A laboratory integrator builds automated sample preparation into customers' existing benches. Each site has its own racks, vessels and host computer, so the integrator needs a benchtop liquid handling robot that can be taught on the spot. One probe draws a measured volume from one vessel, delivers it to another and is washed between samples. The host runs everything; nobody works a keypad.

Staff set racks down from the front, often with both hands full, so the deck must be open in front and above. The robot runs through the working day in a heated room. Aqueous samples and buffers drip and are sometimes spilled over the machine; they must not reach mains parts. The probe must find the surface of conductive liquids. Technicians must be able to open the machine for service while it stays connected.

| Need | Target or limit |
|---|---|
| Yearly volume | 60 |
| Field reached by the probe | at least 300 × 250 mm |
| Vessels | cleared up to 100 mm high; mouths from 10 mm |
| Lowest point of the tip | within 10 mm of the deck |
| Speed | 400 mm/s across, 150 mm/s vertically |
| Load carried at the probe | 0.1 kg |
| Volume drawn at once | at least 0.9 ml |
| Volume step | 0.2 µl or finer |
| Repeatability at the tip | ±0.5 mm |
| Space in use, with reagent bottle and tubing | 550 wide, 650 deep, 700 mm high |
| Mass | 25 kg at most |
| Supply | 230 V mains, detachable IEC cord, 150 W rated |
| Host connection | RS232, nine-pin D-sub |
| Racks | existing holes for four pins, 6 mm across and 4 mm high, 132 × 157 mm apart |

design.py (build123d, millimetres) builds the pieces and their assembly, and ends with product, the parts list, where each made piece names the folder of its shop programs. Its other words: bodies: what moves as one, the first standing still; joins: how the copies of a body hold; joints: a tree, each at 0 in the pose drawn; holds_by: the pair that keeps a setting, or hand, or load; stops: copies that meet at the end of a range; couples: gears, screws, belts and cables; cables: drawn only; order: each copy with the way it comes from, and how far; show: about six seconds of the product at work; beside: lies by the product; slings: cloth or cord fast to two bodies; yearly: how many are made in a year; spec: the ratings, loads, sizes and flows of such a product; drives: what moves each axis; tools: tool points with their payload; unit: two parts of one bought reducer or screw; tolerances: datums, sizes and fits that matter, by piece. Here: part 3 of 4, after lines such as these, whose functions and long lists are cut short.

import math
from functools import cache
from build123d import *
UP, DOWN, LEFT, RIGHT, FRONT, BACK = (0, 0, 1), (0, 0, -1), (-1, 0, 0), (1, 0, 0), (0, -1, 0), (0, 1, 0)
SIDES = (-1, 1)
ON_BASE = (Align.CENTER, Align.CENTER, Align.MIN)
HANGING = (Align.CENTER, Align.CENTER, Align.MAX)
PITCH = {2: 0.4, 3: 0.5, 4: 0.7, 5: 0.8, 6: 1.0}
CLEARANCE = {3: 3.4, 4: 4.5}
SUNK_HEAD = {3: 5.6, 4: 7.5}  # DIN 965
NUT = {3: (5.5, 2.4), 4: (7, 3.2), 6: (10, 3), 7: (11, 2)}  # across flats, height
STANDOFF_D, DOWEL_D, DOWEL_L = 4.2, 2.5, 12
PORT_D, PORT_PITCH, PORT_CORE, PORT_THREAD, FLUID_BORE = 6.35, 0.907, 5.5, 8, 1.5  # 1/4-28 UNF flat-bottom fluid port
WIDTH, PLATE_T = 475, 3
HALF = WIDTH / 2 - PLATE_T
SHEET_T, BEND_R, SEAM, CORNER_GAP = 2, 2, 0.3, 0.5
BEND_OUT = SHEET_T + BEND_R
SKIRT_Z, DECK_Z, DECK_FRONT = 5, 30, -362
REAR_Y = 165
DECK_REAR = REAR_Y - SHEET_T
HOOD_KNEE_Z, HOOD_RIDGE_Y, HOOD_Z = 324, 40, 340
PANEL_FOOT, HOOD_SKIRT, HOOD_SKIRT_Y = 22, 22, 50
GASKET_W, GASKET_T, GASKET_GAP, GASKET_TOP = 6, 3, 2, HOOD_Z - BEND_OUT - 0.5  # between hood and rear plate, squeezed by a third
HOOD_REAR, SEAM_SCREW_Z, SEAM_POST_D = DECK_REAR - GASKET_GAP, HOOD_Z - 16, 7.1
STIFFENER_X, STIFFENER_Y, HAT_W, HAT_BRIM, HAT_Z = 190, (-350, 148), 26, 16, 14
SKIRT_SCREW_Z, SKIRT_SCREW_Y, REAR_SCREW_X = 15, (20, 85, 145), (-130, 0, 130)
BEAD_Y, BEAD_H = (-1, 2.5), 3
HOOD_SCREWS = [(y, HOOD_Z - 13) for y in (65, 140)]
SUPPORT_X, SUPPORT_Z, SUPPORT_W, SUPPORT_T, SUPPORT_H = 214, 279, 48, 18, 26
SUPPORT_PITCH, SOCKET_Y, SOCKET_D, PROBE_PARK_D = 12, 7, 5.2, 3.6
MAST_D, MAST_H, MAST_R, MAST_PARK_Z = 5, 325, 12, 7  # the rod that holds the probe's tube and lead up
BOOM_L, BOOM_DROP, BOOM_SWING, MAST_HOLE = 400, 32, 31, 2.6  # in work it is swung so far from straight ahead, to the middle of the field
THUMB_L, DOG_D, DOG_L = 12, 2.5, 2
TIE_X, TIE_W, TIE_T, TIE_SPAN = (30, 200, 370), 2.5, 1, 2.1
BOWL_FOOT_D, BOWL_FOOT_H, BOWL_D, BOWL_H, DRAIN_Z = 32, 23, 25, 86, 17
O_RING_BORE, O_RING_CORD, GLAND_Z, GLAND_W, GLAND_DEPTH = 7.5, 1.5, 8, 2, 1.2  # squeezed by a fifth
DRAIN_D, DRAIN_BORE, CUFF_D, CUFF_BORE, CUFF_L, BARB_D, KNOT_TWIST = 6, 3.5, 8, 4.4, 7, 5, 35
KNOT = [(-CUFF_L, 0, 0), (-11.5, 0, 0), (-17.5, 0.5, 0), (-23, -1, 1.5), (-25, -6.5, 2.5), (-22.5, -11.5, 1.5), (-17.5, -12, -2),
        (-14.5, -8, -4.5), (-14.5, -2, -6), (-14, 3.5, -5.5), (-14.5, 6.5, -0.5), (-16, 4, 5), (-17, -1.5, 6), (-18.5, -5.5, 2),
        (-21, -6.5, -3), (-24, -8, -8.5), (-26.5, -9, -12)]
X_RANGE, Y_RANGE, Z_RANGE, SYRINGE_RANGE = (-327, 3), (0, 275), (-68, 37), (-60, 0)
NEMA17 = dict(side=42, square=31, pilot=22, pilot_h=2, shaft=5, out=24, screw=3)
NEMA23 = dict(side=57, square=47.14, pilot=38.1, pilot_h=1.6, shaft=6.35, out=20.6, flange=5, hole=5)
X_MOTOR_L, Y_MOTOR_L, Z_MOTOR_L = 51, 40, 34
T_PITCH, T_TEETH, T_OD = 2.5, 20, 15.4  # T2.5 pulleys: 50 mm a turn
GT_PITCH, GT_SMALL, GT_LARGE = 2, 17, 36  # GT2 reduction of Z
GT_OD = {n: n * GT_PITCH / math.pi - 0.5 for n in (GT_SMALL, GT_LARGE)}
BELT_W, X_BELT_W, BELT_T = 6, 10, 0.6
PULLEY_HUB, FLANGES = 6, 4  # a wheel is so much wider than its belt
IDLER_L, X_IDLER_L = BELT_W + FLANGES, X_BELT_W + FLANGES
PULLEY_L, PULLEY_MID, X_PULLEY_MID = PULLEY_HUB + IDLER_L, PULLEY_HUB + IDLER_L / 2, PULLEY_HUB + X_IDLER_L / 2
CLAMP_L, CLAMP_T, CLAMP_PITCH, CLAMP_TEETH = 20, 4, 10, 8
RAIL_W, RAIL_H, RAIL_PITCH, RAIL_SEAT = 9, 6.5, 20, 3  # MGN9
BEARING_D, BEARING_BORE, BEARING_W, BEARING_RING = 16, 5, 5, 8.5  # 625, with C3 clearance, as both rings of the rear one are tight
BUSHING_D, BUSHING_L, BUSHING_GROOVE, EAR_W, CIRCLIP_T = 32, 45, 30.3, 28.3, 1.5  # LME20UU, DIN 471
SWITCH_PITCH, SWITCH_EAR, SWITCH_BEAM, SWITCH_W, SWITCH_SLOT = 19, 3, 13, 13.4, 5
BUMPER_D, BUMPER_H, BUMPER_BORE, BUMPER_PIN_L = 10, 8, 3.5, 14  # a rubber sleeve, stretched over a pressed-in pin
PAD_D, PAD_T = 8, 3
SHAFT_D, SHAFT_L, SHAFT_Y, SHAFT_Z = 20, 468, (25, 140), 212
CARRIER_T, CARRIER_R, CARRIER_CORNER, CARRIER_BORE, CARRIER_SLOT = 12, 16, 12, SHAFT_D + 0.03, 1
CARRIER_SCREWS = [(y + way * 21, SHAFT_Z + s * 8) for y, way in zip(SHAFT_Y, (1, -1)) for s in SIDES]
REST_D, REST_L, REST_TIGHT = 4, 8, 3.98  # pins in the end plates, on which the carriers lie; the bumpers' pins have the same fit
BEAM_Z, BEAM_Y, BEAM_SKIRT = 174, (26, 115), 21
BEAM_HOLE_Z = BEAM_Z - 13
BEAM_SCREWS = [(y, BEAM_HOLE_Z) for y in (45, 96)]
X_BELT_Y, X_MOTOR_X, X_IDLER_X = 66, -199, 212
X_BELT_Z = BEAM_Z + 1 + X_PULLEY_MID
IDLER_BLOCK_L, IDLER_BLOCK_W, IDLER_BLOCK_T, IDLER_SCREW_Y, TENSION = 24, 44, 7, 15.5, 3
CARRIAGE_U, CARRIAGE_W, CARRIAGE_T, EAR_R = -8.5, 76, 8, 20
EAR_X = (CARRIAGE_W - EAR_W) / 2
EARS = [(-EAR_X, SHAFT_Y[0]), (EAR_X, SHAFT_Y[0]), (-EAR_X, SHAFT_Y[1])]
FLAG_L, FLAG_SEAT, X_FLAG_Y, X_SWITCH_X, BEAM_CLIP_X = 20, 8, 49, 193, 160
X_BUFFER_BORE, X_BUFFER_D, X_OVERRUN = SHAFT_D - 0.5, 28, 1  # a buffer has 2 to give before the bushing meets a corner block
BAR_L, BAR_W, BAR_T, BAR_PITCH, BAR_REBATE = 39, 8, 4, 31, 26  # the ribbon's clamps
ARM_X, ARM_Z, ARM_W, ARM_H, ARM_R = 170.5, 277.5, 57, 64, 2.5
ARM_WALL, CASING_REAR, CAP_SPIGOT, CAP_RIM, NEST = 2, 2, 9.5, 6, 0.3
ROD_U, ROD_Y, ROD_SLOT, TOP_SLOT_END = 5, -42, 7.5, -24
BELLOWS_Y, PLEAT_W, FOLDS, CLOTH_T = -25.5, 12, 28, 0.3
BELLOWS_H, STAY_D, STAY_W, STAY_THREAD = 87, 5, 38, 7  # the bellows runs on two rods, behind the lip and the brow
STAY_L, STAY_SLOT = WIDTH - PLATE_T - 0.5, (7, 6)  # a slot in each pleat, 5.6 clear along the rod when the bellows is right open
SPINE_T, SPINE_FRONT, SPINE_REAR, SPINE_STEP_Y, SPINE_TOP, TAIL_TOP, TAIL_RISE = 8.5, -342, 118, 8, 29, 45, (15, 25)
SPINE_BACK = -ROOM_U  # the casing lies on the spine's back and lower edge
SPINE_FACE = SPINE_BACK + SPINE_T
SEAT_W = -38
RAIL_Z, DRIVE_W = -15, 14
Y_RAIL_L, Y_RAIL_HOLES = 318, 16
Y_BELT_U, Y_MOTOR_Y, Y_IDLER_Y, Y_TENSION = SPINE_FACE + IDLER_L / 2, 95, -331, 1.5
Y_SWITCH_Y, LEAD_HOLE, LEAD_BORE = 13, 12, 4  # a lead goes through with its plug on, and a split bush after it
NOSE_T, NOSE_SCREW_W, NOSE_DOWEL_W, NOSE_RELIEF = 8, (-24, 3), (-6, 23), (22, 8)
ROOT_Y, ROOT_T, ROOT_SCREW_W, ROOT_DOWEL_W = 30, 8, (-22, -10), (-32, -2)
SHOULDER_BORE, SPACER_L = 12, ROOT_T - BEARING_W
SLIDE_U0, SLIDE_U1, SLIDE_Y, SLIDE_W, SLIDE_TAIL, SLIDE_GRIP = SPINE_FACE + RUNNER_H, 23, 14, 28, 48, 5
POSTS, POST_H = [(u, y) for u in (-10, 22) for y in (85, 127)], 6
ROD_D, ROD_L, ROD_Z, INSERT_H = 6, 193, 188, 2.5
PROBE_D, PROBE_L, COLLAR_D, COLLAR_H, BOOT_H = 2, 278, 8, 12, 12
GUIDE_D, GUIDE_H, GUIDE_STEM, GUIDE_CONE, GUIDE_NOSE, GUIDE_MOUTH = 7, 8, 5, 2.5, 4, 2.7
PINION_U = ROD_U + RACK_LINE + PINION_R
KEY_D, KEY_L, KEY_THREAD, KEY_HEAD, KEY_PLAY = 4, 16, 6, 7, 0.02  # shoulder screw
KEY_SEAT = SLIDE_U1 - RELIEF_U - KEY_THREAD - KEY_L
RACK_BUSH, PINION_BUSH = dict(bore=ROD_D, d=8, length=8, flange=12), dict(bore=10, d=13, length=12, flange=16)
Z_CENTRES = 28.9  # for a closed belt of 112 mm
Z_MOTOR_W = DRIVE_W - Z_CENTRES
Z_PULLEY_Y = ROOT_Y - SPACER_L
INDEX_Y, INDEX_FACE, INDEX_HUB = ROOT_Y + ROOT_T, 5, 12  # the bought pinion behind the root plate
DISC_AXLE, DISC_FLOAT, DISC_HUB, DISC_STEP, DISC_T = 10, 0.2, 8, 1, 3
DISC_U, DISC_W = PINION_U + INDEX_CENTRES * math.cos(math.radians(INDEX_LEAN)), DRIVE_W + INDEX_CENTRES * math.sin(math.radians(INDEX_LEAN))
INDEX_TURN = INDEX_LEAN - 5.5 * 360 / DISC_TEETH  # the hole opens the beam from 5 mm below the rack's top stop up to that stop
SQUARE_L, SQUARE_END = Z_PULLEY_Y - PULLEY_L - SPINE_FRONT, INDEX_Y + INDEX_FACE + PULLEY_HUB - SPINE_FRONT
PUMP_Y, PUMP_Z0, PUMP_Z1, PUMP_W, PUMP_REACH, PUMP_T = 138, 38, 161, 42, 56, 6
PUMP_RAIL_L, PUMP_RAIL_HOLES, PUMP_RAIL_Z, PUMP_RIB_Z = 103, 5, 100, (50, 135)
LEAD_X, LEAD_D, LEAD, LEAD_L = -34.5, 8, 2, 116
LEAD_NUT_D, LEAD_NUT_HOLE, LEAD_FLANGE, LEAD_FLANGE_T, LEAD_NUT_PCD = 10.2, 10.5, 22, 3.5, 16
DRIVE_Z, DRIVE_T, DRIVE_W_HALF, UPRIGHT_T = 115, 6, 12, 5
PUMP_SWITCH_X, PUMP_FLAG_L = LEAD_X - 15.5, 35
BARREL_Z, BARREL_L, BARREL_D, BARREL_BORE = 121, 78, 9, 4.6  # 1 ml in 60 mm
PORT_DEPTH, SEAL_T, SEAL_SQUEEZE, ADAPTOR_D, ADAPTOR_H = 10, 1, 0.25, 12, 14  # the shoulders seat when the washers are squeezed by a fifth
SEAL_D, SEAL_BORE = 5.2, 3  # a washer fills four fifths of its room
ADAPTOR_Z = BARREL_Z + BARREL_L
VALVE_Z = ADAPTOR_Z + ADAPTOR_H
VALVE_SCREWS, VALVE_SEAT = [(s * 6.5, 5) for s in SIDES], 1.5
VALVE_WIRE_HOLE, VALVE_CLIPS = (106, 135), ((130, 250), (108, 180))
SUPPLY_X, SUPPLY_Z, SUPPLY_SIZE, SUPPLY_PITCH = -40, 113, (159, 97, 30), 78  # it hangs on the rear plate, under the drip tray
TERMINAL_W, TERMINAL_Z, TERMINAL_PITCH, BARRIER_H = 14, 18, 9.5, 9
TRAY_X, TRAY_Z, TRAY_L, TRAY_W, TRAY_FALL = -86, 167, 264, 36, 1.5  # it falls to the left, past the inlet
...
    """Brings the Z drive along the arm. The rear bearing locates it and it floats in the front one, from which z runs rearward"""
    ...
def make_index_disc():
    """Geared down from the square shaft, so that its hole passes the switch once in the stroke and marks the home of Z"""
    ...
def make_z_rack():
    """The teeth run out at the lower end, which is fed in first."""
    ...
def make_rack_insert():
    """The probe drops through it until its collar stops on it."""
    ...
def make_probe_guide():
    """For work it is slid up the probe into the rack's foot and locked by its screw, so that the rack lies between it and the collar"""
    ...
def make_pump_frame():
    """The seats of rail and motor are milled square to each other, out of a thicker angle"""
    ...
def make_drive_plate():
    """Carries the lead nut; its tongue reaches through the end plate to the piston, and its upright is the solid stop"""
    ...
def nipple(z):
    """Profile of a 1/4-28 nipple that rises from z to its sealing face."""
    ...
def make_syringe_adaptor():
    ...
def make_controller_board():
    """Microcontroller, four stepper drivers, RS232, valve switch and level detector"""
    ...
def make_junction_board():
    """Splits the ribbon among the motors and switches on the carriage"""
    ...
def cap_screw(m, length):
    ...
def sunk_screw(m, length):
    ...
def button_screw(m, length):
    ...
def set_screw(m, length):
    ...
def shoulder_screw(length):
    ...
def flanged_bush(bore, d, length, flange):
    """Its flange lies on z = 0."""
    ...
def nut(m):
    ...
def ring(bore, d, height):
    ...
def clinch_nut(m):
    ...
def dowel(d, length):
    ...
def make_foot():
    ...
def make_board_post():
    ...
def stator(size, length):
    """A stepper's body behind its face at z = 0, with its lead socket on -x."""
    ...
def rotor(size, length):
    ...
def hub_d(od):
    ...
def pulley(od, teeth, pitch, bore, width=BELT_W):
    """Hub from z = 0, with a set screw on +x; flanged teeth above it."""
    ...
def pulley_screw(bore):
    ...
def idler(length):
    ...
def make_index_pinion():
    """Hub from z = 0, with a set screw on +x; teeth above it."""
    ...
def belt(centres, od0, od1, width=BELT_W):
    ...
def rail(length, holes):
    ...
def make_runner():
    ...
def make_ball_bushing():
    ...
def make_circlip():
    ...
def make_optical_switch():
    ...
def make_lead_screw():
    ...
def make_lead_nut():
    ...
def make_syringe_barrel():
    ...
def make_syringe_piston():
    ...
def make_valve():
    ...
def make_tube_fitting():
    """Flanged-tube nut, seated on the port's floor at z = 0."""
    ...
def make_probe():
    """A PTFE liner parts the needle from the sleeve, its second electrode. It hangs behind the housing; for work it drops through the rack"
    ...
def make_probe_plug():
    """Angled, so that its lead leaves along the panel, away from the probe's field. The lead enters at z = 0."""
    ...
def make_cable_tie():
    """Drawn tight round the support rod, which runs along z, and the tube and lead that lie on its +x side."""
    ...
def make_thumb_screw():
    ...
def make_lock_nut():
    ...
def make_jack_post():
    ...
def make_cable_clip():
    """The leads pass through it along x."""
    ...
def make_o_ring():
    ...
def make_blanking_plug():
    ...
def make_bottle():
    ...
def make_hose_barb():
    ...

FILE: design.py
def make_drain_tube():
    """A short rubber tube, tied off in an overhand knot; for work it is untied and led to waste. Its cuff is stretched over the barb."""
    with BuildPart() as tube:
        with BuildLine() as path:
            Spline(*KNOT, tangents=(LEFT, Vector(KNOT[-1]) - Vector(KNOT[-2])))
        with BuildSketch(Plane(origin=KNOT[0], z_dir=LEFT)):
            Circle(DRAIN_D / 2)
            Circle(DRAIN_BORE / 2, mode=Mode.SUBTRACT)
        sweep(path=path.line)
        with Locations(Rot(0, -90, 0)):
            add(turned([(CUFF_BORE / 2, 0), (CUFF_D / 2, 0), (CUFF_D / 2, CUFF_L - 1), (DRAIN_D / 2 + 0.3, CUFF_L), (DRAIN_BORE / 2 - 0.2, CUFF_L),
                        (CUFF_BORE / 2, CUFF_L - 1)]))
    return tube.part


def bellows(length):
    """Pleated cloth between two end flaps. The pleats lean as it opens, so they are slotted for the rods."""
    step = (length - CLOTH_T) / (2 * FOLDS)
    depth = math.sqrt(PLEAT_W**2 - step**2)
    pleats = [(CLOTH_T / 2 + k * step, (PLEAT_W + (-depth if k % 2 else depth)) / 2) for k in range(2 * FOLDS + 1)]
    behind, (slot_l, slot_w) = CLOTH_T * PLEAT_W / step, STAY_SLOT
    with BuildPart() as cover:
        with BuildSketch():
            Polygon(*pleats, *[(x, y + behind) for x, y in pleats[::-1]], align=None)
            Rectangle(length, PLEAT_W + CLOTH_T, align=Align.MIN, mode=Mode.INTERSECT)
            with Locations((0, 0), (length - CLOTH_T, 0)):
                Rectangle(CLOTH_T, PLEAT_W + 2, align=Align.MIN)
        extrude(amount=BELLOWS_H / 2, both=True)
        with BuildSketch(Plane.YZ):
            with Locations(*[(PLEAT_W / 2, s * STAY_W) for s in SIDES]):
                RectangleRounded(slot_l * depth / PLEAT_W, slot_w, STAY_D / 2)
        extrude(amount=length, mode=Mode.SUBTRACT)
    return cover.part


def make_hood_gasket():
    """Closed-cell strip from end plate to end plate, at its free thickness."""
    with BuildPart() as strip:
        Box(2 * HALF, GASKET_T, GASKET_W, align=(Align.CENTER, Align.MIN, Align.MAX))
    return strip.part


def make_tray_seal():
    """A bead of sealant that sheds from the rear plate into the drip tray."""
    with BuildPart() as seal:
        with BuildSketch(Plane.YZ):
            Polygon((-SHEET_T, 0), (0, 0), (0, BEAD_H), align=None)
        extrude(amount=TRAY_L / 2, both=True)
    return seal.part


def make_panel_seal():
    """A bead of sealant under the panel's bend, which also stops the gutters beside the end plates."""
    (y0, y1), top = BEAD_Y, DECK_Z + BEAD_H
    with BuildPart() as seal:
        with BuildSketch(Plane.YZ):
            Polygon((y0, DECK_Z), (y1, DECK_Z), (y1, top), (0.2, top), align=None)
            with Locations((BEND_OUT, DECK_Z + BEND_OUT)):
                Circle(BEND_OUT, mode=Mode.SUBTRACT)
        extrude(amount=HALF, both=True)
        with BuildSketch(Plane.XZ.offset(-y0)):
            with Locations(*[(s * (HALF - BEAD_H / 2), DECK_Z - BEAD_H / 2) for s in SIDES]):
                Rectangle(BEAD_H, BEAD_H)
            with Locations(*[(s * (HALF - BEND_OUT), DECK_Z - BEND_OUT) for s in SIDES]):
                Circle(BEND_OUT, mode=Mode.SUBTRACT)
        extrude(amount=y1 - y0, dir=BACK)
    return seal.part


def corner_weld(side, skirt):
    """The weld metal that shuts a corner of the deck or the hood, dressed to both bends; its origin is where their axes meet."""
    def mitre(r):
        with BuildPart() as both:
            Cylinder(r, 2 * BEND_OUT + 2, rotation=(90, 0, 0))
            Cylinder(r, 2 * BEND_OUT + 2, rotation=(0, 90, 0), mode=Mode.INTERSECT)
        return both.part

    with BuildPart() as weld:
        slab((0, side * BEND_OUT), (0, -BEND_OUT), (0, BEND_OUT))
        add(mitre(BEND_OUT), mode=Mode.INTERSECT)
        add(mitre(BEND_R), mode=Mode.SUBTRACT)
        slab((side * BEND_R, side * BEND_OUT), (-BEND_R, CORNER_GAP - BEND_R), (BEND_OUT - skirt, 0))
    return weld.part


def make_power_supply():
    length, width, height = SUPPLY_SIZE
    with BuildPart() as supply:
        Box(length, width, height, align=ON_BASE)
        slab((-length / 2, TERMINAL_W - length / 2), (-width / 2 + 2, width / 2 - 2), (TERMINAL_Z, height), Mode.SUBTRACT)
        with Locations((10, 0, height)), GridLocations(9, 42, 13, 2):
            Box(4, 34, 1, align=HANGING, mode=Mode.SUBTRACT)
        with Locations(((TERMINAL_W - length) / 2, 0, TERMINAL_Z)), GridLocations(1, TERMINAL_PITCH, 1, 8):
            Box(TERMINAL_W - 2, 1.2, BARRIER_H, align=ON_BASE)
        drilled(spots([(s * SUPPLY_PITCH / 2, 0, 0) for s in SIDES], DOWN), 3, 4)
    return supply.part


def make_terminal_cover():
    """Clips over the supply's seven screws; the wires come in under it from the left."""
    with BuildPart() as cover:
        with Locations(((TERMINAL_W - SUPPLY_SIZE[0]) / 2, 0, TERMINAL_Z + BARRIER_H)):
            Box(TERMINAL_W, 7.5 * TERMINAL_PITCH, 1, align=ON_BASE)
    return cover.part


def make_mains_inlet():
    """Flange on y = 0, body toward -y; socket below, fuse drawer and rocker above."""
    with BuildPart() as inlet:
        with BuildSketch(Plane.XZ):
            RectangleRounded(INLET_PITCH + 9, INLET_H + 8, 5)
        extrude(amount=3, dir=BACK)
        slab((-INLET_W / 2 + 0.5, INLET_W / 2 - 0.5), (-26, 0), (-INLET_H / 2 + 0.5, INLET_H / 2 - 0.5))
        slab((-12, 12), (-14, 3), (-21, -4), Mode.SUBTRACT)
        for x, z in ((-7, -14.5), (7, -14.5), (0, -10.5)):
            slab((x - 1, x + 1), (-14, -1), (z - 2, z + 2))
        slab((-10, 10), (3, 4), (-2, 6))
        slab((-9, 9), (3, 6), (9, 21))
        drilled(spots([(s * INLET_PITCH / 2, 3, 0) for s in SIDES], BACK), CLEARANCE[3], 3)
    return inlet.part


def make_inlet_boot():
    """Slid over the inlet's body; the wires leave through its end, which is ahead of the drip tray, and must be sealed in there."""
    u, w, (floor, mouth) = INLET_W / 2 - 0.5, INLET_H / 2 - 0.5, INLET_BOOT
    with BuildPart() as boot:
        slab((-u - BOOT_WALL, u + BOOT_WALL), (floor - BOOT_WALL, mouth), (-w - BOOT_WALL, w + BOOT_WALL))
        slab((-u, u), (floor, mouth), (-w, w), Mode.SUBTRACT)
        drilled(spots([(x, floor - BOOT_WALL, z) for x, z in INLET_TABS], FRONT), 3, BOOT_WALL)
    return boot.part


def make_stop_housing():
    with BuildPart() as housing:
        Box(*STOP_BOX, align=ON_BASE)
        fillet(housing.edges().filter_by(Axis.Z), 4)
        rod(16, STOP_BOX[2] - STOP_STEM, STOP_BOX[2], Mode.SUBTRACT)
        drilled(stop_threads, 3, STOP_BOX_THREAD)
    return housing.part


def make_stop_button():
    """The housing's top is at z = 0."""
    return turned([(0, -STOP_STEM), (8, -STOP_STEM), (8, 4), (15, 8), (15, 17), (12, 20), (0, 20)])


def make_serial_socket():
    """Flange behind y = 0, with threaded bushes."""
    with BuildPart() as socket:
        slab((-15.4, 15.4), (-3, 0), (-6.2, 6.2))
        slab((-9.5, 9.5), (-10, -3), (-5.3, 5.3))
        with BuildSketch(Plane.XZ):
            RectangleRounded(16.4, 8, 2.5)
        extrude(amount=6, dir=BACK)
        drilled(spots([(x * 2.77, 6, z) for z, row in ((1.4, range(-2, 3)), (-1.4, (-1.5, -0.5, 0.5, 1.5))) for x in row], BACK), 1.1, 4)
        drilled(spots([(s * SERIAL_PITCH / 2, 0, 0) for s in SIDES], BACK), 3, 3)
    return socket.part


def make_lamp_bezel():
    return turned([(1.6, -14), (3, -14), (3, 0), (4.6, 0), (4.6, 1.2), (3.9, 2.6), (3.2, 2.6), (2.2, 0.4), (1.6, 0.4)])


def make_lamp():
    with BuildPart() as led:
        rod(3.2, -14, 0.4)
        with Locations((0, 0, 0.4)):
            Sphere(2.2, arc_size1=0, align=ON_BASE)
    return led.part


def make_probe_socket():
    return turned([(0, -14), (3, -14), (3, 0), (4.3, 0), (4.3, 2), (3.8, 2.5), (1, 2.5), (1, -6), (0, -6)])


def make_potentiometer():
    with BuildPart() as pot:
        rod(16, -SHEET_T - 9, -SHEET_T)
        rod(7, -SHEET_T, 2.5)
        slab((-7.5, 7.5), (-12, 0), (-SHEET_T - 4, -SHEET_T - 2.5))
        rod(4.1, -SHEET_T - 7, 2.5, Mode.SUBTRACT)
    return pot.part


def make_knob():
    with BuildPart() as cap:
        with BuildSketch(Plane.XZ) as section:
            with BuildLine():
                Polyline((0, 8.5), (0, 0.5), (7.5, 0.5), (7.5, 7))
                TangentArc((0, 8.5), (7.5, 7), tangent=(1, 0))
            make_face()
            fillet(section.vertices().sort_by_distance((7.5, 7))[0], 1.5)
        revolve(axis=Axis.Z)
        rod(13.4, 0.5, 3, Mode.SUBTRACT)
        rod(4, 0.5, 7, Mode.SUBTRACT)
    return cap.part


def split(section):
    """A rubber ring that is slit on one side, so that it goes round a lead."""
    with BuildPart() as bush:
        add(turned(section))
        slab((0, LEAD_HOLE), (-0.05, 0.05), (-LEAD_HOLE, LEAD_HOLE), Mode.SUBTRACT)
    return bush.part


def make_spine_bush():
    r, bore = LEAD_HOLE / 2 + 0.15, LEAD_BORE / 2
    return split([(bore, 0.5 - SPINE_T), (r, 0.5 - SPINE_T), (r, 0), (r + 1, 0), (r + 1, 1), (bore, 1)])


def make_grommet():
    r, bore = LEAD_HOLE / 2, LEAD_BORE / 2 + 0.5
    return split([(bore, -PLATE_T - 1.5), (r + 1.5, -PLATE_T - 1.5), (r + 1.5, -PLATE_T), (r, -PLATE_T), (r, 0), (r + 1.5, 0), (r + 1.5, 1.5), (bore, 1.5)])


def make_earth_tag():
    with BuildPart() as tag:
        rod(8, 0, TAG_T)
        slab((-TAG_L, 0), (-2.5, 2.5), (0, TAG_T))
        rod(4.3, 0, TAG_T, Mode.SUBTRACT)
    return tag.part

# ================================================================ assembly
X_BUFFER_L = HALF - CARRIER_T - (ARM_X + CARRIAGE_U + X_RANGE[1] + X_OVERRUN + EAR_X + BUSHING_L / 2)
BELLOWS_ENDS = [(SHEET_T - HALF, ARM_X - ARM_W / 2 - SHEET_T), (ARM_X + ARM_W / 2 + SHEET_T, HALF - SHEET_T)]
bushings = spots([(x, y, SHAFT_Z) for x, y in EARS], RIGHT)
circlips = [Location(Plane((x + s * EAR_W / 2, y, SHAFT_Z), x_dir=DOWN, z_dir=(s, 0, 0))) for x, y in EARS for s in SIDES]
carriers = [Pos(s * (HALF - CARRIER_T / 2), 0, 0) for s in SIDES]
x_pulley = Pos(X_MOTOR_X, X_BELT_Y, X_BELT_Z - X_PULLEY_MID)
y_pulley = Location(Plane((Y_BELT_U + PULLEY_MID, Y_MOTOR_Y, DRIVE_W), x_dir=UP, z_dir=LEFT))
z_pulley, shaft_pulley = (Location(Plane((PINION_U, Z_PULLEY_Y, w), x_dir=RIGHT, z_dir=FRONT)) for w in (Z_MOTOR_W, DRIVE_W))
square_shaft = Location(Plane((PINION_U, SPINE_FRONT, DRIVE_W), x_dir=RIGHT, z_dir=BACK))
index_pinion = Location(Plane((PINION_U, SPINE_FRONT + SQUARE_END, DRIVE_W), x_dir=RIGHT, z_dir=FRONT))
index_disc = Location(Plane((DISC_U, INDEX_Y + DISC_FLOAT / 2, DISC_W), x_dir=RIGHT, z_dir=BACK)) * Rot(0, 0, -INDEX_TURN)
bearings = spots([(PINION_U, y, DRIVE_W) for y in (SPINE_FRONT - BEARING_W, ROOT_Y)], BACK)
rack = Pos(ARM_X + ROD_U, ROD_Y, ROD_Z)
switches = [x_switch, ARM * y_switch, ARM * z_switch, PUMP * pump_switch]
junction = ARM * Pos(JUNCTION_U, JUNCTION_Y, SEAT_W + POST_H)
controller = Pos(BOARD_X, BOARD_Y, BOARD_Z)
drain = BOWL * Pos(-BOWL_FOOT_D / 2, 0, DRAIN_Z)
earth_points = [Location(Plane((REAR_EARTH[0], DECK_REAR, REAR_EARTH[1]), x_dir=UP, z_dir=FRONT)), beam_earth]
first_tag, beam_tag = (p * Pos(0, 0, LOCK_WASHER_T) for p in earth_points)
supply_tag = first_tag * Pos(0, 0, TAG_T + NUT[4][1]) * Rot(0, 0, 180)
bond_tag = supply_tag * Pos(0, 0, TAG_T) * Rot(0, 0, 40)
parked_probe = PROBE_REST * probe_park * Pos(0, 0, GUIDE_H)
mast = Pos(*where(MAST_SEAT * mast_socket)[:2], MAST_PARK_Z)
ties = [*[mast * Location(Plane((-x, 0, MAST_H), x_dir=UP, z_dir=LEFT)) for x in TIE_X],
        mast * Location(Plane((-BOOM_L, 0, MAST_H - BOOM_DROP + 2 * TIE_W), x_dir=LEFT, z_dir=DOWN))]
probe_plug = Location(Plane((WIDTH / 2 + CLIP_H, *PLUG_HANG), x_dir=BACK, z_dir=DOWN))
wall_clips = [Location(Plane((WIDTH / 2, y, z), x_dir=DOWN, z_dir=RIGHT)) for y, z in VALVE_CLIPS]
lead_clips = [Location(Plane((WIDTH / 2, y, z), x_dir=way, z_dir=RIGHT)) for (y, z), way in zip(LEAD_CLIPS, (BACK, UP, UP))]
beam_clip = Location(Plane((BEAM_CLIP_X, BEAM_Y[0], BEAM_HOLE_Z), x_dir=LEFT, z_dir=FRONT))
stop_clips = [Location(Plane((HALF, y, SKIRT_SCREW_Z), x_dir=BACK, z_dir=RIGHT)) for y in STOP_CLIPS]
spine_clip = ARM * Location(Plane((SPINE_BACK, 58, -18), x_dir=BACK, z_dir=LEFT))

if __name__ == "__main__":
    stiffener, corner_block, locating_pin, x_shaft = make_stiffener(), make_corner_block(), make_locating_pin(), make_x_shaft()
    bellows_frame, bellows_rod, shaft_carrier = make_bellows_frame(), make_bellows_rod(), make_shaft_carrier()
    support_block, cable_tie = make_support_block(), make_cable_tie()
    narrow_clamp, wide_clamp, rack_bush, pinion_bush = make_belt_clamp(), make_wide_belt_clamp(), flanged_bush(**RACK_BUSH), flanged_bush(**PINION_BUSH)
    foot, board_post, runner, switch = make_foot(), make_board_post(), make_runner(), make_optical_switch()
    ball_bushing, circlip, tube_fitting, spine_bush = make_ball_bushing(), make_circlip(), make_tube_fitting(), make_spine_bush()
    ribbon_clamp, cable_clip, earth_tag, lock_nut, jack_post = make_ribbon_clamp(), make_cable_clip(), make_earth_tag(), make_lock_nut(), make_jack_post()
    bumper, bumpers = ring(BUMPER_BORE, BUMPER_D, BUMPER_H), within(ARM, y_bumper) + within(PUMP, pump_bumper)
    pad = turned([(0, 0), (PAD_D / 2, 0), (0.42 * PAD_D, -PAD_T), (0, -PAD_T)])
    grommet = make_grommet()
    stud = turned([(0, 0), (STUD_D / 2, 0), (STUD_D / 2, 11.5), (1.55, 12), (0, 12)])
    assembly = Compound(children=[
        Location() * make_deck(),  # Deck-1
        Pos(BEND_OUT - HALF, DECK_FRONT + BEND_OUT, DECK_Z - BEND_OUT) * corner_weld(-1, DECK_Z - SKIRT_Z),  # Left corner weld-1
        Pos(HALF - BEND_OUT, DECK_FRONT + BEND_OUT, DECK_Z - BEND_OUT) * corner_weld(1, DECK_Z - SKIRT_Z),  # Right corner weld-1
        *[Pos(s * STIFFENER_X, 0, 0) * stiffener for s in SIDES],  # Stiffener
        *[p * Pos(0, 0, HAT_Z + SHEET_T) * clinch_nut(6) for p in feet],  # Foot clinch nut
        *[p * foot for p in feet],  # Foot
        *[p * Pos(0, 0, HAT_Z - NUT[6][1]) * nut(6) for p in feet],  # Foot lock nut
        *[p * clinch_nut(4) for p in turned_over(on_ends(SKIRT_SCREWS), PLATE_T + SHEET_T) + turned_over(rear_low_screws, 2 * SHEET_T)],  # Deck clinch nut
        *[p * locating_pin for p in locators],  # Locating pin
        *[p * nut(4) for p in turned_over(locators, SHEET_T)],  # Locating pin nut
        *[STOP * p * clinch_nut(4) for p in turned_over(stop_screws, 2 * SHEET_T)],  # Stop clinch nut
        STOP * make_stop_bracket(),  # Stop bracket-1
        *[STOP * p * button_screw(4, 8) for p in stop_screws],  # Stop bracket screw
        STOP_HOUSING * make_stop_housing(),  # Stop housing-1
        STOP_HOUSING * Pos(0, 0, STOP_BOX[2]) * make_stop_button(),  # Stop button-1
        *[STOP * p * button_screw(3, 10) for p in stop_box_screws],  # Stop housing screw
        BOWL * make_wash_bowl(),  # Wash bowl-1
        BOWL * make_wash_well(),  # Wash well-1
        BOWL * Pos(0, 0, GLAND_Z) * make_o_ring(),  # Well seal-1
        BOWL * Pos(0, 0, -SHEET_T) * stud,  # Bowl stud-1
        drain * Rot(0, -90, 0) * make_hose_barb(),  # Hose barb-1
        drain * Pos(-1, 0, 0) * Rot(KNOT_TWIST, 0, 0) * make_drain_tube(),  # Drain tube-1
        Pos(-HALF, 0, 0) * make_left_end_plate(),  # Left end plate-1
        Pos(HALF, 0, 0) * make_right_end_plate(),  # Right end plate-1
        *[p * sunk_screw(4, 10) for p in on_ends(SKIRT_SCREWS)],  # Deck screw
        *[Pos(s * HALF, y, z) * Rot(0, 90 + 90 * s, 0) * corner_block for s in SIDES for y, z in BLOCKS],  # Corner block
        *[p * sunk_screw(4, 10) for p in on_ends(BLOCK_SCREWS)],  # Corner block screw
        Location() * make_front_panel(),  # Front panel-1
        *[p * clinch_nut(4) for p in turned_over(panel_foot_screws, 2 * SHEET_T)],  # Panel clinch nut
        *[p * sunk_screw(4, 10) for p in panel_screws],  # Panel screw
        *[p * button_screw(4, 8) for p in panel_foot_screws],  # Panel foot screw
        Location() * make_panel_seal(),  # Panel seal-1
        lamp * make_lamp_bezel(),  # Lamp bezel-1
        lamp * make_lamp(),  # Power lamp-1
        probe_socket * make_probe_socket(),  # Probe socket-1
        *[p * nut(6) for p in turned_over([lamp, probe_socket], SHEET_T)],  # Fitting nut
        knob * make_potentiometer(),  # Potentiometer-1
        knob * Pos(0, 0, -8.9) * dowel(4, 15.9),  # Potentiometer spindle-1
        knob * nut(7),  # Potentiometer nut-1
        knob * make_knob(),  # Sensitivity knob-1
        Location() * make_hood(),  # Hood-1
        Pos(BEND_OUT - HALF, HOOD_REAR - BEND_OUT, HOOD_Z - BEND_OUT) * Rot(0, 0, 180) * corner_weld(1, HOOD_SKIRT),  # Left hood weld-1
        Pos(HALF - BEND_OUT, HOOD_REAR - BEND_OUT, HOOD_Z - BEND_OUT) * Rot(0, 0, 180) * corner_weld(-1, HOOD_SKIRT),  # Right hood weld-1
        *[p * clinch_nut(4) for p in turned_over(on_ends(HOOD_SCREWS), PLATE_T + SHEET_T)],  # Hood clinch nut
        *[p * ring(4, SEAM_POST_D, SHEET_T + GASKET_GAP) for p in sunk(seam_screws, 2 * SHEET_T + GASKET_GAP)],  # Hood standoff
        Pos(0, HOOD_REAR, GASKET_TOP) * make_hood_gasket(),  # Hood gasket-1
        *[p * sunk_screw(4, 10) for p in on_ends(HOOD_SCREWS)],  # Hood screw
        Location() * make_rear_plate(),  # Rear plate-1
        *[p * button_screw(4, 8) for p in rear_low_screws + rear_high_screws + seam_screws],  # Rear plate screw
        *[block * support_block for block in SUPPORTS],  # Support block
        *[block * p * button_screw(3, 10) for block in SUPPORTS for p in support_screws],  # Support block screw
        mast * make_support_rod(),  # Support rod-1
        MAST_SEAT * sunk(thumb_screw, SUPPORT_T - SOCKET_Y - MAST_D / 2 + DOG_L - THUMB_L)[0] * make_thumb_screw(),  # Thumb screw-1
        *[p * cable_tie for p in ties],  # Cable tie
        PROBE_REST * probe_park * make_probe_guide(),  # Probe guide-1
        PROBE_REST * probe_park * guide_screw[0] * set_screw(2, 2.5),  # Guide screw-1
        parked_probe * make_probe(),  # Probe-1
        probe_plug * make_probe_plug(),  # Probe plug-1
        Pos(BOTTLE_X, BOTTLE_Y, 0) * make_bottle(),  # Bottle-1
        *[Pos(x, 0, ARM_Z) * bellows_frame for x in (-HALF, HALF - SHEET_T, ARM_X - ARM_W / 2 - SHEET_T, ARM_X + ARM_W / 2)],  # Bellows frame
        *[p * button_screw(3, 5) for p in sunk(end_frame_screws, -SHEET_T)],  # End frame screw
        *[ARM * p * button_screw(3, 10) for p in sunk(left_frame_screws, -SHEET_T)],  # Left frame screw
        *[ARM * p * button_screw(3, 10) for p in sunk(right_frame_screws, -SHEET_T)],  # Right frame screw
        Pos(BELLOWS_ENDS[0][0], BELLOWS_Y, ARM_Z) * bellows(BELLOWS_ENDS[0][1] - BELLOWS_ENDS[0][0]),  # Left bellows-1
        Pos(BELLOWS_ENDS[1][0], BELLOWS_Y, ARM_Z) * bellows(BELLOWS_ENDS[1][1] - BELLOWS_ENDS[1][0]),  # Right bellows-1
        *[p * bellows_rod for p in spots([(-HALF, y, z) for y, z in STAYS], RIGHT)],  # Bellows rod
        *[p * sunk_screw(3, 8) for p in on_ends(STAYS, [-1])],  # Bellows rod screw

        # X axis
        Location() * make_cross_beam(),  # Cross beam-1
        *[p * clinch_nut(4) for p in turned_over(on_ends(BEAM_SCREWS), PLATE_T + SHEET_T) + turned_over(idler_block_screws, SHEET_T) + x_motor_nuts],  # Beam clinch nut
        *[p * clinch_nut(3) for p in turned_over(beam_nuts, SHEET_T)],  # Small clinch nut
        *[p * sunk_screw(4, 10) for p in on_ends(BEAM_SCREWS)],  # Beam screw
        x_motor * Rot(0, 0, 180) * stator(NEMA23, X_MOTOR_L),  # X motor-1
        x_motor * rotor(NEMA23, X_MOTOR_L),  # X motor rotor-1
        *[p * cap_screw(4, 12) for p in turned_over(x_motor_nuts, SHEET_T + NEMA23["flange"])],  # X motor screw
        *[p * ring(4.3, 9, 0.8) for p in sunk(idler_block_screws, -IDLER_BLOCK_T)],  # Washer
        x_pulley * pulley(T_OD, T_TEETH, T_PITCH, NEMA23["shaft"], X_BELT_W),  # X pulley-1
        x_pulley * pulley_screw(NEMA23["shaft"]) * set_screw(3, 4),  # Set screw-1
        idler_block * make_idler_block(),  # Idler block-1
        *[p * cap_screw(4, 12) for p in sunk(idler_block_screws, -IDLER_BLOCK_T - 0.8)],  # Idler block screw
        x_idler * idler(X_IDLER_L),  # Wide idler-1
        x_idler * ring(4.05, 8, X_IDLER_L),  # Wide idler inner race-1
        x_idler * Pos(0, 0, X_IDLER_L) * button_screw(4, 20),  # Wide idler screw-1
        Pos(X_MOTOR_X, X_BELT_Y, X_BELT_Z) * belt(X_IDLER_X - X_MOTOR_X, T_OD, T_OD, X_BELT_W),  # X belt-1
        *[p * switch for p in switches],  # Home switch
        *[p * h * cap_screw(3, 8) for p in switches for h in sunk(switch_holes, -SWITCH_EAR)],  # Switch screw
        *[ARM * p * spine_bush for p in turned_over([y_switch, z_switch], SPINE_T)],  # Spine bush
        *[p * x_shaft for p in spots([(0, y, SHAFT_Z) for y in SHAFT_Y], RIGHT)],  # X shaft
        *[p * shaft_carrier for p in carriers],  # Shaft carrier
        *[p * dowel(REST_D, REST_L) for p in turned_over(on_ends(RESTS), 0)],  # Carrier pin
        *[p * sunk_screw(4, 10) for p in on_ends(CARRIER_SCREWS)],  # Carrier screw
        *[c * p * set_screw(5, 6) for c in carriers for p in shaft_locks],  # Shaft screw
        *[p * ring(X_BUFFER_BORE, X_BUFFER_D, X_BUFFER_L) for s in SIDES for p in spots([(s * (HALF - CARRIER_T), SHAFT_Y[0], SHAFT_Z)], (-s, 0, 0))],  # X buffer
        CARRIAGE * make_carriage(),  # Carriage-1
        *[CARRIAGE * p * ball_bushing for p in bushings],  # Ball bushing
        *[CARRIAGE * p * circlip for p in circlips],  # Circlip
        CARRIAGE * make_belt_anchor(),  # Belt anchor-1
        *[CARRIAGE * p * cap_screw(4, 12) for p in sunk(anchor_screws, 4)],  # Anchor screw
        CARRIAGE * sunk(x_flag, FLAG_SEAT)[0] * dowel(DOWEL_D, FLAG_L),  # X flag-1
        *[CARRIAGE * p * wide_clamp for p in x_clamps],  # Wide belt clamp
        *[p * button_screw(3, 10) for p in sunk(within(CARRIAGE, x_clamp_screws) + within(SLIDE, y_clamp_screws), -CLAMP_T)],  # Clamp screw
        *[p * ribbon_clamp for p in (beam_bar, CARRIAGE * carriage_bar)],  # Ribbon clamp
        *[p * h * button_screw(3, 10) for p in (beam_bar, CARRIAGE * carriage_bar) for h in sunk(bar_holes, -BAR_T)],  # Ribbon clamp screw
        *[p * cable_clip for p in (*wall_clips, spine_clip, beam_clip, *lead_clips, *stop_clips)],  # Cable clip
        *[ARM * p * board_post for p in posts],  # Board post
        junction * make_junction_board(),  # Junction board-1
        *[ARM * p * button_screw(3, 5) for p in sunk(posts, -POST_H - BOARD_T)],  # Junction screw

        # Arm and Y axis
        ARM * make_spine(),  # Spine-1
        *[ARM * p * cap_screw(4, 12) for p in sunk(spine_bolts, -4)],  # Spine bolt
        *[ARM * p * dowel(DOWEL_D, DOWEL_L) for p in sunk(spine_dowels + nose_dowels, 5) + turned_over(root_dowels, -7)],  # Dowel
        ARM * y_rail * rail(Y_RAIL_L, Y_RAIL_HOLES),  # Y rail-1
        *[p * cap_screw(3, 8) for p in sunk(within(ARM, y_rail_screws) + within(PUMP, pump_rail_screws), -RAIL_SEAT)],  # Rail screw
        ARM * y_runner * runner,  # Y rail block-1
        *[p * dowel(REST_D, BUMPER_PIN_L) for p in sunk(bumpers, BUMPER_PIN_L - BUMPER_H)],  # Bumper pin
        *[p * bumper for p in bumpers],  # Bumper
        ARM * spots([(SPINE_FACE + 6, SPINE_FRONT, RAIL_Z)], FRONT)[0] * pad,  # Buffer pad-1
        ARM * make_nose_block(),  # Nose block-1
        *[ARM * p * cap_screw(3, 12) for p in sunk(nose_screws, 3 - NOSE_T)],  # Nose screw
        ARM * make_root_plate(),  # Root plate-1
        *[ARM * p * button_screw(4, 16) for p in sunk(root_screws, -SPINE_T)],  # Root screw
        ARM * y_motor * stator(NEMA17, Y_MOTOR_L),  # Y motor-1
        ARM * y_motor * rotor(NEMA17, Y_MOTOR_L),  # Y motor rotor-1
        *[ARM * m * p * cap_screw(3, 12) for m, grip in ((y_motor, SPINE_T), (z_motor, ROOT_T)) for p in sunk(motor_holes, -grip)],  # Motor screw
        ARM * y_pulley * pulley(T_OD, T_TEETH, T_PITCH, NEMA17["shaft"]),  # Y pulley-1
        ARM * y_pulley * pulley_screw(NEMA17["shaft"]) * set_screw(3, 4),  # Set screw-2
        ARM * y_idler * idler(IDLER_L),  # Idler-1
        ARM * y_idler * ring(4.05, 8, IDLER_L),  # Idler inner race-1
        ARM * y_idler * Pos(0, 0, IDLER_L) * button_screw(4, 16),  # Idler screw-1
        *[SLIDE * p * narrow_clamp for p in y_clamps],  # Belt clamp
        ARM * y_idler * Pos(0, 0, IDLER_L / 2) * belt(Y_MOTOR_Y - Y_IDLER_Y, T_OD, T_OD),  # Y belt-1
        ARM * make_arm_casing(),  # Arm casing-1
        *[ARM * p * clinch_nut(3) for p in turned_over(right_frame_screws, ARM_WALL)],  # Casing clinch nut
        ARM * key_way_in[0] * make_blanking_plug(),  # Blanking plug-1
        ARM * make_arm_cap(),  # Arm cap-1
        *[ARM * p * sunk_screw(3, 8) for p in casing_screws + cap_screws],  # Casing screw
        SLIDE * make_y_slide(),  # Y slide-1
        *[ARM * y_runner * p * cap_screw(3, 8) for p in sunk(runner_holes, -SLIDE_GRIP)],  # Slide screw
        SLIDE * sunk(y_flag, FLAG_SEAT)[0] * dowel(DOWEL_D, FLAG_L),  # Y flag-1

        # Z axis
        ARM * z_motor * Rot(0, 0, -90) * stator(NEMA17, Z_MOTOR_L),  # Z motor-1
        ARM * z_motor * rotor(NEMA17, Z_MOTOR_L),  # Z motor rotor-1
        ARM * z_pulley * pulley(GT_OD[GT_SMALL], GT_SMALL, GT_PITCH, NEMA17["shaft"]),  # Z motor pulley-1
        ARM * shaft_pulley * pulley(GT_OD[GT_LARGE], GT_LARGE, GT_PITCH, BEARING_BORE),  # Z shaft pulley-1
        *[ARM * p * pulley_screw(BEARING_BORE) * set_screw(3, 4) for p in (z_pulley, shaft_pulley, index_pinion)],  # Set screw
        ARM * z_pulley * Pos(0, 0, PULLEY_MID) * Rot(0, 0, 90) * belt(Z_CENTRES, GT_OD[GT_SMALL], GT_OD[GT_LARGE]),  # Z belt-1
        ARM * square_shaft * make_square_shaft(),  # Square shaft-1
        *[ARM * p * ring(BEARING_RING + 0.1, BEARING_D, BEARING_W) for p in bearings],  # Bearing outer ring
        *[ARM * p * ring(BEARING_BORE, BEARING_RING, BEARING_W) for p in bearings],  # Bearing inner ring
        ARM * retainer * make_bearing_retainer(),  # Bearing retainer-1
        *[ARM * retainer * p * button_screw(3, 10) for p in sunk(retainer_holes, -SHEET_T)],  # Retainer screw
        ARM * index_disc * make_index_disc(),  # Index disc-1
        ARM * sunk(disc_axle, -DISC_AXLE)[0] * shoulder_screw(DISC_AXLE),  # Disc screw-1
        ARM * index_pinion * make_index_pinion(),  # Index pinion-1
        *[ARM * bearings[1] * Pos(0, 0, z) * ring(5.1, 8, SPACER_L) for z in (BEARING_W, -SPACER_L)],  # Spacer ring
        SLIDE * Location(Plane((PINION_U, 0, DRIVE_W), x_dir=RIGHT, z_dir=BACK)) * make_pinion(),  # Pinion-1
        *[SLIDE * p * pinion_bush for p in pinion_bushes],  # Pinion bush
        *[SLIDE * p * rack_bush for p in rack_bushes],  # Rack bush
        SLIDE * sunk(key_screw, KEY_SEAT)[0] * shoulder_screw(KEY_L),  # Key screw-1
        rack * make_z_rack(),  # Z rack-1
        rack * Pos(0, 0, ROD_L) * make_rack_insert(),  # Rack insert-1

        # Syringe pump
        PUMP * make_pump_frame(),  # Pump frame-1
        *[p * sunk_screw(4, 10) for p in on_ends(PUMP_END_SCREWS, [1])],  # Pump screw
        PUMP * pump_rail * rail(PUMP_RAIL_L, PUMP_RAIL_HOLES),  # Pump rail-1
        PUMP * pump_runner * runner,  # Pump rail block-1
        PUMP * Pos(-PUMP_T - 5.5, 0, PUMP_Z1 - PUMP_T) * pad,  # Buffer pad-2

        PUMP * pump_motor * Rot(0, 0, 90) * stator(NEMA17, Y_MOTOR_L),  # Pump motor-1
        PUMP * pump_motor * make_lead_screw(),  # Lead screw-1
        *[PUMP * pump_motor * p * button_screw(3, 10) for p in sunk(motor_holes, -PUMP_T)],  # Pump motor screw
        PUMP * Pos(LEAD_X, 0, DRIVE_Z - DRIVE_T) * make_lead_nut(),  # Lead nut-1
        *[PUMP * p * cap_screw(3, 8) for p in sunk(lead_nut_screws, -LEAD_FLANGE_T)],  # Lead nut screw
        PUMP * make_drive_plate(),  # Drive plate-1
        *[PUMP * pump_runner * p * cap_screw(3, 8) for p in sunk(runner_holes, -UPRIGHT_T)],  # Drive plate screw
        PUMP * sunk(pump_flag, DRIVE_T)[0] * dowel(DOWEL_D, PUMP_FLAG_L),  # Pump flag-1
        VALVE * make_valve(),  # Valve-1
        *[VALVE * p * cap_screw(3, 25) for p in sunk(valve_screws, VALVE_SEAT)],  # Valve screw
        *[VALVE * p * tube_fitting for p in sunk(valve_ports, PORT_DEPTH)],  # Tube fitting
        SYRINGE * Pos(0, 0, ADAPTOR_Z) * make_syringe_adaptor(),  # Syringe adaptor-1
        *[SYRINGE * Pos(0, 0, z + PORT_DEPTH - SEAL_T) * ring(SEAL_BORE, SEAL_D, SEAL_T + SEAL_SQUEEZE) for z in (ADAPTOR_Z, VALVE_Z)],  # Sealing washer
        SYRINGE * Pos(0, 0, BARREL_Z) * make_syringe_barrel(),  # Syringe barrel-1
        SYRINGE * Pos(0, 0, DRIVE_Z) * make_syringe_piston(),  # Syringe piston-1
        SYRINGE * Pos(0, 0, DRIVE_Z - DRIVE_T) * Rot(180, 0, 0) * turned([(1.5, 0), (3, 0), (3, 3.9), (6, 3.9), (6, 6.9), (1.5, 6.9)]),  # Knurled ring-1
        *[p * grommet for p in on_ends([VALVE_WIRE_HOLE, STOP_WIRE_HOLE], [1])],  # Grommet

        # Supply and controller
        SUPPLY * make_power_supply(),  # Power supply-1
        SUPPLY * make_terminal_cover(),  # Terminal cover-1
        *[p * button_screw(3, 5) for p in supply_screws],  # Supply screw
        TRAY * make_drip_tray(),  # Drip tray-1
        *[TRAY * p * clinch_nut(3) for p in turned_over(tray_screws, 2 * SHEET_T)],  # Tray clinch nut
        *[TRAY * p * button_screw(3, 10) for p in tray_screws],  # Tray screw
        TRAY * Pos(0, 0, TRAY_BACK) * make_tray_seal(),  # Tray seal-1
        *[p * ring(3, STANDOFF_D, STANDOFF_L) for p in standoffs],  # Standoff
        controller * make_controller_board(),  # Controller board-1
        *[p * button_screw(3, 5) for p in sunk(standoffs, -STANDOFF_L - BOARD_T)],  # Controller screw
        Pos(INLET_X, REAR_Y, INLET_Z) * make_mains_inlet(),  # Mains inlet-1
        Pos(INLET_X, REAR_Y, INLET_Z) * make_inlet_boot(),  # Inlet boot-1
        *[p * button_screw(3, 10) for p in sunk(inlet_screws, -3)],  # Inlet screw
        *[p * lock_nut for p in turned_over(inlet_screws, SHEET_T)],  # Inlet nut
        Pos(SERIAL_X, DECK_REAR, SERIAL_Z) * make_serial_socket(),  # Serial socket-1
        *[p * jack_post for p in serial_screws],  # Jack post
        beam_earth * Pos(0, 0, -SHEET_T) * stud,  # Earth stud-1
        rear_earth[0] * button_screw(4, 16),  # Earth screw-1
        *[p * ring(4.3, 8, LOCK_WASHER_T) for p in earth_points],  # Earth washer
        *[p * earth_tag for p in (first_tag, supply_tag, bond_tag, beam_tag)],  # Earth tag
        *[p * Pos(0, 0, TAG_T) * nut(4) for p in (first_tag, bond_tag, beam_tag)],  # Earth nut
    ])


# ================================================================ product
def made(name, material, finish, **more):
    return {name: {"folder": name.lower().replace(" ", "_"), "material": material, "finish": finish, **more}}


def bought(what, *names, **more):
    return {name: {"bought": what, **more} for name in names}


def thread(male, d, start, end, pitch=None):
    return {"male": male, "d": d, "pitch": pitch or PITCH[d], "from": list(start), "to": list(end)}


def tapped_in(places, d, depth, pitch=None):
    return [thread(False, d, p.position, q.position, pitch) for p, q in zip(places, sunk(places, depth))]


def din965(m, length, *names, finish="stainless steel", lock=""):
    return bought(f"DIN 965 M{m}x{length} countersunk screw, cross recess, A2{lock}", *names, material="stainless steel 304", finish=finish,
                  threads=[thread(True, m, (0, 0, (m - SUNK_HEAD[m]) / 2), (0, 0, -length))])


def stepper(what, name, size, grams, shaft=None):
    threads = {"threads": tapped_in(motor_holes, size["screw"], size["screw"] + 1.5)} if "screw" in size else {}
    return {**bought(what, name, finish="blackened steel", grams=grams, **threads), **bought(what, shaft or name + " rotor", finish="steel")}


def timing_pulley(what, name, od, bore):
    return bought(what, name, material="aluminium 6061-T6", finish="aluminium",
                  threads=[thread(False, 3, (hub_d(od) / 2, 0, PULLEY_HUB / 2), (bore / 2, 0, PULLEY_HUB / 2))])


def guide(what, name, grams):
    return {**bought(what, name, finish="steel", grams=grams), **bought(what, name + " block", finish="steel", grams=26, threads=tapped_in(runner_holes, 3, 3.6))}


def copies(name, first, last=None):
    """Copies 1 to first, or first to last."""
    return [f"{name}-{k}" for k in (range(first, last + 1) if last else range(1, first + 1))]


def one(*names):
    return [f"{name}-1" for name in names]


def put(what, way=None, travel=30, **more):
    what = [what] if isinstance(what, str) else what
    return {"put": what, **({"from": list(way), "travel": travel} if way else {}), **more}


def group(name, *steps):
    return {"group": name, "steps": list(steps)}


def close_holes(places, position=0.045, size="H7", **more):
    return [{"at": where(p), "size": size, "position": position, **more} for p in places]


def toleranced(*features, **datums):
    return {"general": "ISO 2768-mK", **datums, "features": list(features)}


def hinge(name, on, place, axis):
    return {"name": name, "type": "hinge", "on": on, "moves": name, "at": where(place), "axis": list(axis)}


def slide(name, on, moves, place, axis, travel):
    return {"name": name, "type": "slide", "on": on, "moves": moves, "at": where(place), "axis": list(axis), "range": list(travel)}


def lead(d, finish, *runs):
    """A cable through runs of (body, point, point, ...)."""
    points = [(run[0], Vector(p)) for run in runs for p in run[1:]]
    near = [(points[max(k - 1, 0)][1], p, points[min(k + 1, len(points) - 1)][1]) for k, (_, p) in enumerate(points)]
    ways = [((p - a).normalized() if p != a else Vector()) + ((b - p).normalized() if p != b else Vector()) for a, p, b in near]
    return {"d": d, "finish": finish, "through": [[body, list(p), list(w.normalized())] for (body, p), w in zip(points, ways)]}


def twin(d, apart, body, *points):
    """Two leads side by side: the pairs to a stepper's two windings, or the two wires of a coil."""
    return [lead(d, colour, (body, *[Vector(p) + Vector(apart) * s / 2 for p in points])) for s, colour in zip(SIDES, ("grey plastic", "black plastic"))]


def plug(name, *heights):
    """Points above a socket of the controller."""
    return [where(controller, *BOARD_PLUGS[name], h) for h in heights or (BOARD_T, 25)]


def junction_plug(name, *heights):
    return [where(junction, *JUNCTION_PLUGS[name], h) for h in heights or (18, BOARD_T)]


def on_arm(*points):
    return [where(ARM, *p) for p in points]


def terminal(k):
    """The way from the left to one of the supply's terminals: 0 live, 1 neutral, 2 earth, 4 minus, 6 plus."""
    return [where(SUPPLY, x - SUPPLY_SIZE[0] / 2, TERMINAL_PITCH * (3 - k), TERMINAL_Z + h) for x, h in ((-4, 3), (TERMINAL_W / 2, 1))]


def to_probe(side):
    """The way that tube and lead share, side by side: the top clip, a bight that lets the rod rise, the ties, and the free loop to the probe's boot."""
    r, top = MAST_D / 2 + 0.9, COLLAR_H + BOOT_H
    bight = [(243, 122, 329), (245, 143, 335), (247, 168, 318), (248, 186, 275), (248, 202, 236), (241, 217, 230), (235, 217, 262), (232, 194, 316)]
    elbow = [where(mast * Pos(MAST_R - BOOM_L, 0, MAST_H - MAST_R) * Rot(0, -turn, 0), 0, side, MAST_R + r) for turn in (0, 45, 90)]
    loop = [(-177, 174, 245), (-173, 181, 191), (-156, 190, 172), (-144, 194, 198), (-158, 190, 285), (-180, 183, 328), (-198, 176, 339), (-211, 172.5, 333)]
    return [*through(lead_clips[2], -side), *[(x + side, y, z) for x, y, z in bight], (223, 178 + 1.5 * side, 336), where(ties[0], r, side, -15), *[where(tie, r, side, 0) for tie in ties[:-1]],
            *elbow, where(ties[-1], r, side, 0), *[(x, y + side, z) for x, y, z in loop], where(parked_probe, 0, side, top)]


def tag_end(tag):
    return where(tag, -TAG_L, 0, TAG_T)


def through(clip, aside=0):
    return [where(clip, x, aside, CLIP_H) for x in (-6, 6)]


def out_of_port(k):
    return [where(VALVE * valve_ports[k], 0, 0, h) for h in (-PORT_DEPTH, 8, 14)]


def motor_socket(place, size, length, *out):
    return [where(place, -size["side"] / 2 - 5 - d, 0, 4.5 - length) for d in out or (0, 10)]


WHITE, ALLOY, SHEET_ALLOY, STAINLESS, ACETAL = "#e6e6e4 paint", "aluminium 6061-T6", "aluminium 5052-H32", "stainless steel 304", "acetal (POM)"
PUMP_MOTOR = "NEMA 17 stepper motor 0.4 N m 1.2 A with Tr8x2 lead screw and nut"
POWER_SUPPLY = "enclosed power supply with terminal cover, 90-264 V AC in, 24 V 6.5 A 150 W out"
STOP_SWITCH = "latching stop button in a slim housing, two opening contacts in series, 24 V DC 5 A"
LOCKED = " with thread lock"
PORT = dict(d=PORT_D, pitch=PORT_PITCH)
MM_A_TURN = T_PITCH * T_TEETH
inlet_tab = [(INLET_X + x, REAR_Y - 26, INLET_Z + z) for x, z in INLET_TABS]

product = {
    "name": "Beeline 3 benchtop liquid handling robot",
    "yearly": 60,
    "pieces": {
        **made("Deck", "steel DC01", WHITE), **made("Stiffener", "steel DC01", WHITE), **made("Stop bracket", "steel DC01", WHITE), **made("Cross beam", "steel DC01", "zinc steel"),
        **made("Left end plate", STAINLESS, "stainless steel"), **made("Right end plate", STAINLESS, "stainless steel"),
        **made("Rear plate", STAINLESS, "stainless steel"), **made("Front panel", SHEET_ALLOY, WHITE), **made("Hood", SHEET_ALLOY, WHITE),
        **made("Drip tray", SHEET_ALLOY, "aluminium"), **made("Bearing retainer", STAINLESS, "stainless steel"),
        **made("Bellows frame", SHEET_ALLOY, "black paint"), **made("Corner block", ALLOY, "aluminium"), **made("Support block", ALLOY, "aluminium"),
        **made("Locating pin", "stainless steel 303", "stainless steel"), **made("Support rod", "stainless spring steel 301", "stainless steel"),
        **made("Wash bowl", "PP", "#eeeddc plastic"), **made("Wash well", "PP", "#eeeddc plastic"),
        **made("X shaft", "hardened shaft steel", "steel"), **made("Carriage", ALLOY, "aluminium"), **made("Belt anchor", ALLOY, "aluminium"),
        **made("Shaft carrier", ALLOY, "aluminium"), **made("Wide belt clamp", ALLOY, "aluminium"), **made("Bellows rod", "stainless steel 303", "stainless steel"),
        **made("Belt clamp", ALLOY, "aluminium"), **made("Idler block", ALLOY, "aluminium"), **made("Ribbon clamp", ALLOY, "aluminium"),
        **made("Spine", ALLOY, "aluminium"), **made("Nose block", ALLOY, "aluminium"), **made("Root plate", ALLOY, "aluminium"),
        **made("Arm casing", "aluminium 6063-T6", "#0c0c0e paint"), **made("Arm cap", ALLOY, "#0c0c0e paint"),
        **made("Y slide", ALLOY, "aluminium"),
        **made("Pinion", "brass C360", "brass"), **made("Square shaft", "stainless steel 303", "stainless steel"), **made("Index disc", ACETAL, "black plastic"),
        **made("Z rack", STAINLESS, "stainless steel"), **made("Rack insert", ACETAL, "black plastic"), **made("Probe guide", ALLOY, "black anodised aluminium"),
        **made("Pump frame", ALLOY, "aluminium"), **made("Drive plate", ALLOY, "aluminium"),
        **made("Syringe adaptor", ACETAL, "white plastic", threads=[thread(False, start=(0, 0, 0), end=(0, 0, PORT_THREAD), **PORT),
                                                                    thread(True, start=(0, 0, ADAPTOR_H + 1.5), end=(0, 0, nipple(ADAPTOR_H)[3][1]), **PORT)]),
        **made("Controller board", "FR4", "green plastic"), **made("Junction board", "FR4", "green plastic"),

        **stepper("NEMA 23 stepper motor 57x51, 0.9 N m 1.5 A", "X motor", NEMA23, 620),
        **stepper("NEMA 17 stepper motor 42x40, 0.4 N m 1.2 A", "Y motor", NEMA17, 290),
        **stepper("NEMA 17 stepper motor 42x34, 0.25 N m 1 A", "Z motor", NEMA17, 220),
        **stepper(PUMP_MOTOR, "Pump motor", NEMA17, 330, "Lead screw"), **bought(PUMP_MOTOR, "Lead nut", finish="brass", grams=12),
        **timing_pulley("T2.5 pulley for a 10 belt, 20 teeth, bore 6.35", "X pulley", T_OD, NEMA23["shaft"]),
        **timing_pulley("T2.5 pulley, 20 teeth, bore 5", "Y pulley", T_OD, NEMA17["shaft"]),
        **timing_pulley("GT2 pulley, 17 teeth, bore 5", "Z motor pulley", GT_OD[GT_SMALL], NEMA17["shaft"]),
        **timing_pulley("GT2 pulley, 36 teeth, bore 5", "Z shaft pulley", GT_OD[GT_LARGE], BEARING_BORE),
        **bought("T2.5 idler pulley, 20 teeth, on two ball bearings", "Idler", finish="aluminium", grams=6),
        **bought("T2.5 idler pulley, 20 teeth, on two ball bearings", "Idler inner race", finish="steel", grams=2),
        **bought("T2.5 idler pulley for a 10 belt, 20 teeth, on two ball bearings", "Wide idler", finish="aluminium", grams=8),
        **bought("T2.5 idler pulley for a 10 belt, 20 teeth, on two ball bearings", "Wide idler inner race", finish="steel", grams=3),
        **bought("T2.5 toothed belt, 10 wide, polyurethane with steel cords", "X belt", material="TPU", finish="#d9d5c4 plastic", grams=13),
        **bought("T2.5 toothed belt, 6 wide, polyurethane with steel cords", "Y belt", material="TPU", finish="#d9d5c4 plastic", grams=8),
        **bought("spur gear, module 0.5, 20 teeth, bore 5", "Index pinion", material="brass C360", finish="brass",
                 threads=[thread(False, 3, (INDEX_HUB / 2, 0, PULLEY_HUB / 2), (BEARING_BORE / 2, 0, PULLEY_HUB / 2))]),
        **bought("flanged polymer plain bush 6x8x8", "Rack bush", material="PA6-GF30", finish="#3a3d3a plastic"),
        **bought("flanged polymer plain bush 10x13x12", "Pinion bush", material="PA6-GF30", finish="#3a3d3a plastic"),
        **bought("GT2 toothed belt, 112 long, 6 wide", "Z belt", material="rubber CR", finish="black rubber", grams=1),
        **guide("MGN9H profile rail guide, 318 long", "Y rail", 120), **guide("MGN9H profile rail guide, 103 long", "Pump rail", 39),
        **bought("LME20UU linear ball bushing", "Ball bushing", finish="steel", grams=100),
        **bought("DIN 471 circlip for a 32 shaft", "Circlip", material="spring steel", finish="blackened steel", flexible=True),
        **bought("BEARING 625", "Bearing outer ring", "Bearing inner ring"),
        **bought("spacer ring 5x8x3", "Spacer ring", material=STAINLESS, finish="steel"),
        **bought("rubber buffer sleeve for a 20 shaft, 28 outside", "X buffer", material="rubber NBR", finish="black rubber"),
        **bought("rubber buffer sleeve for a 4 pin, 10 outside", "Bumper", material="rubber NBR", finish="black rubber"), **bought("ISO2338 4x14", "Bumper pin"),
        **bought("FOOT 8x3", "Buffer pad"),
        **bought("slotted optical home switch 5 V, 5 mm slot, with leads", "Home switch", finish="black plastic", grams=3),
        **bought("pleated bellows, 28 folds of 12, PU-coated cloth, slotted 7 x 6 for two rods", "Left bellows", "Right bellows", material="fabric", finish="#111019 plastic", grams=27),
        **bought("white polyurethane sealant, laid as a bead", "Panel seal", "Tray seal", material="rubber", finish=WHITE),
        **bought("self-adhesive closed-cell EPDM foam strip 6 x 3", "Hood gasket", material="foam", finish="black rubber"),
        **bought("aluminium welding wire AlMg5, laid in and dressed", "Left hood weld", "Right hood weld", material=SHEET_ALLOY, finish=WHITE),
        **bought("steel welding wire G3Si1, laid in and dressed", "Left corner weld", "Right corner weld", material="mild steel S235", finish=WHITE),
        **bought("levelling foot M6, rubber pad 25", "Foot", finish="black rubber", grams=18, threads=[thread(True, 6, (0, 0, 10), (0, 0, 25))]),
        **bought("hose barb M6 for 4 mm tube, sealed with PTFE tape", "Hose barb", material="PP", finish="black plastic", threads=[thread(True, 6, (0, 0, 0), (0, 0, -5.5))]),
        **bought("fluoroelastomer drain tube, 6 outside", "Drain tube", material="rubber FKM", finish="black rubber", tube=DRAIN_D),
        **bought("glass syringe 1 ml, 60 mm stroke, PTFE seal", "Syringe barrel", material="glass", finish="clear", grams=16,
                 threads=[thread(True, start=(0, 0, BARREL_L + 1.5), end=(0, 0, nipple(BARREL_L)[3][1]), **PORT)]),
        **bought("glass syringe 1 ml, 60 mm stroke, PTFE seal", "Syringe piston", finish="stainless steel", grams=6, threads=[thread(True, 3, (0, 0, -2), (0, 0, -14))]),
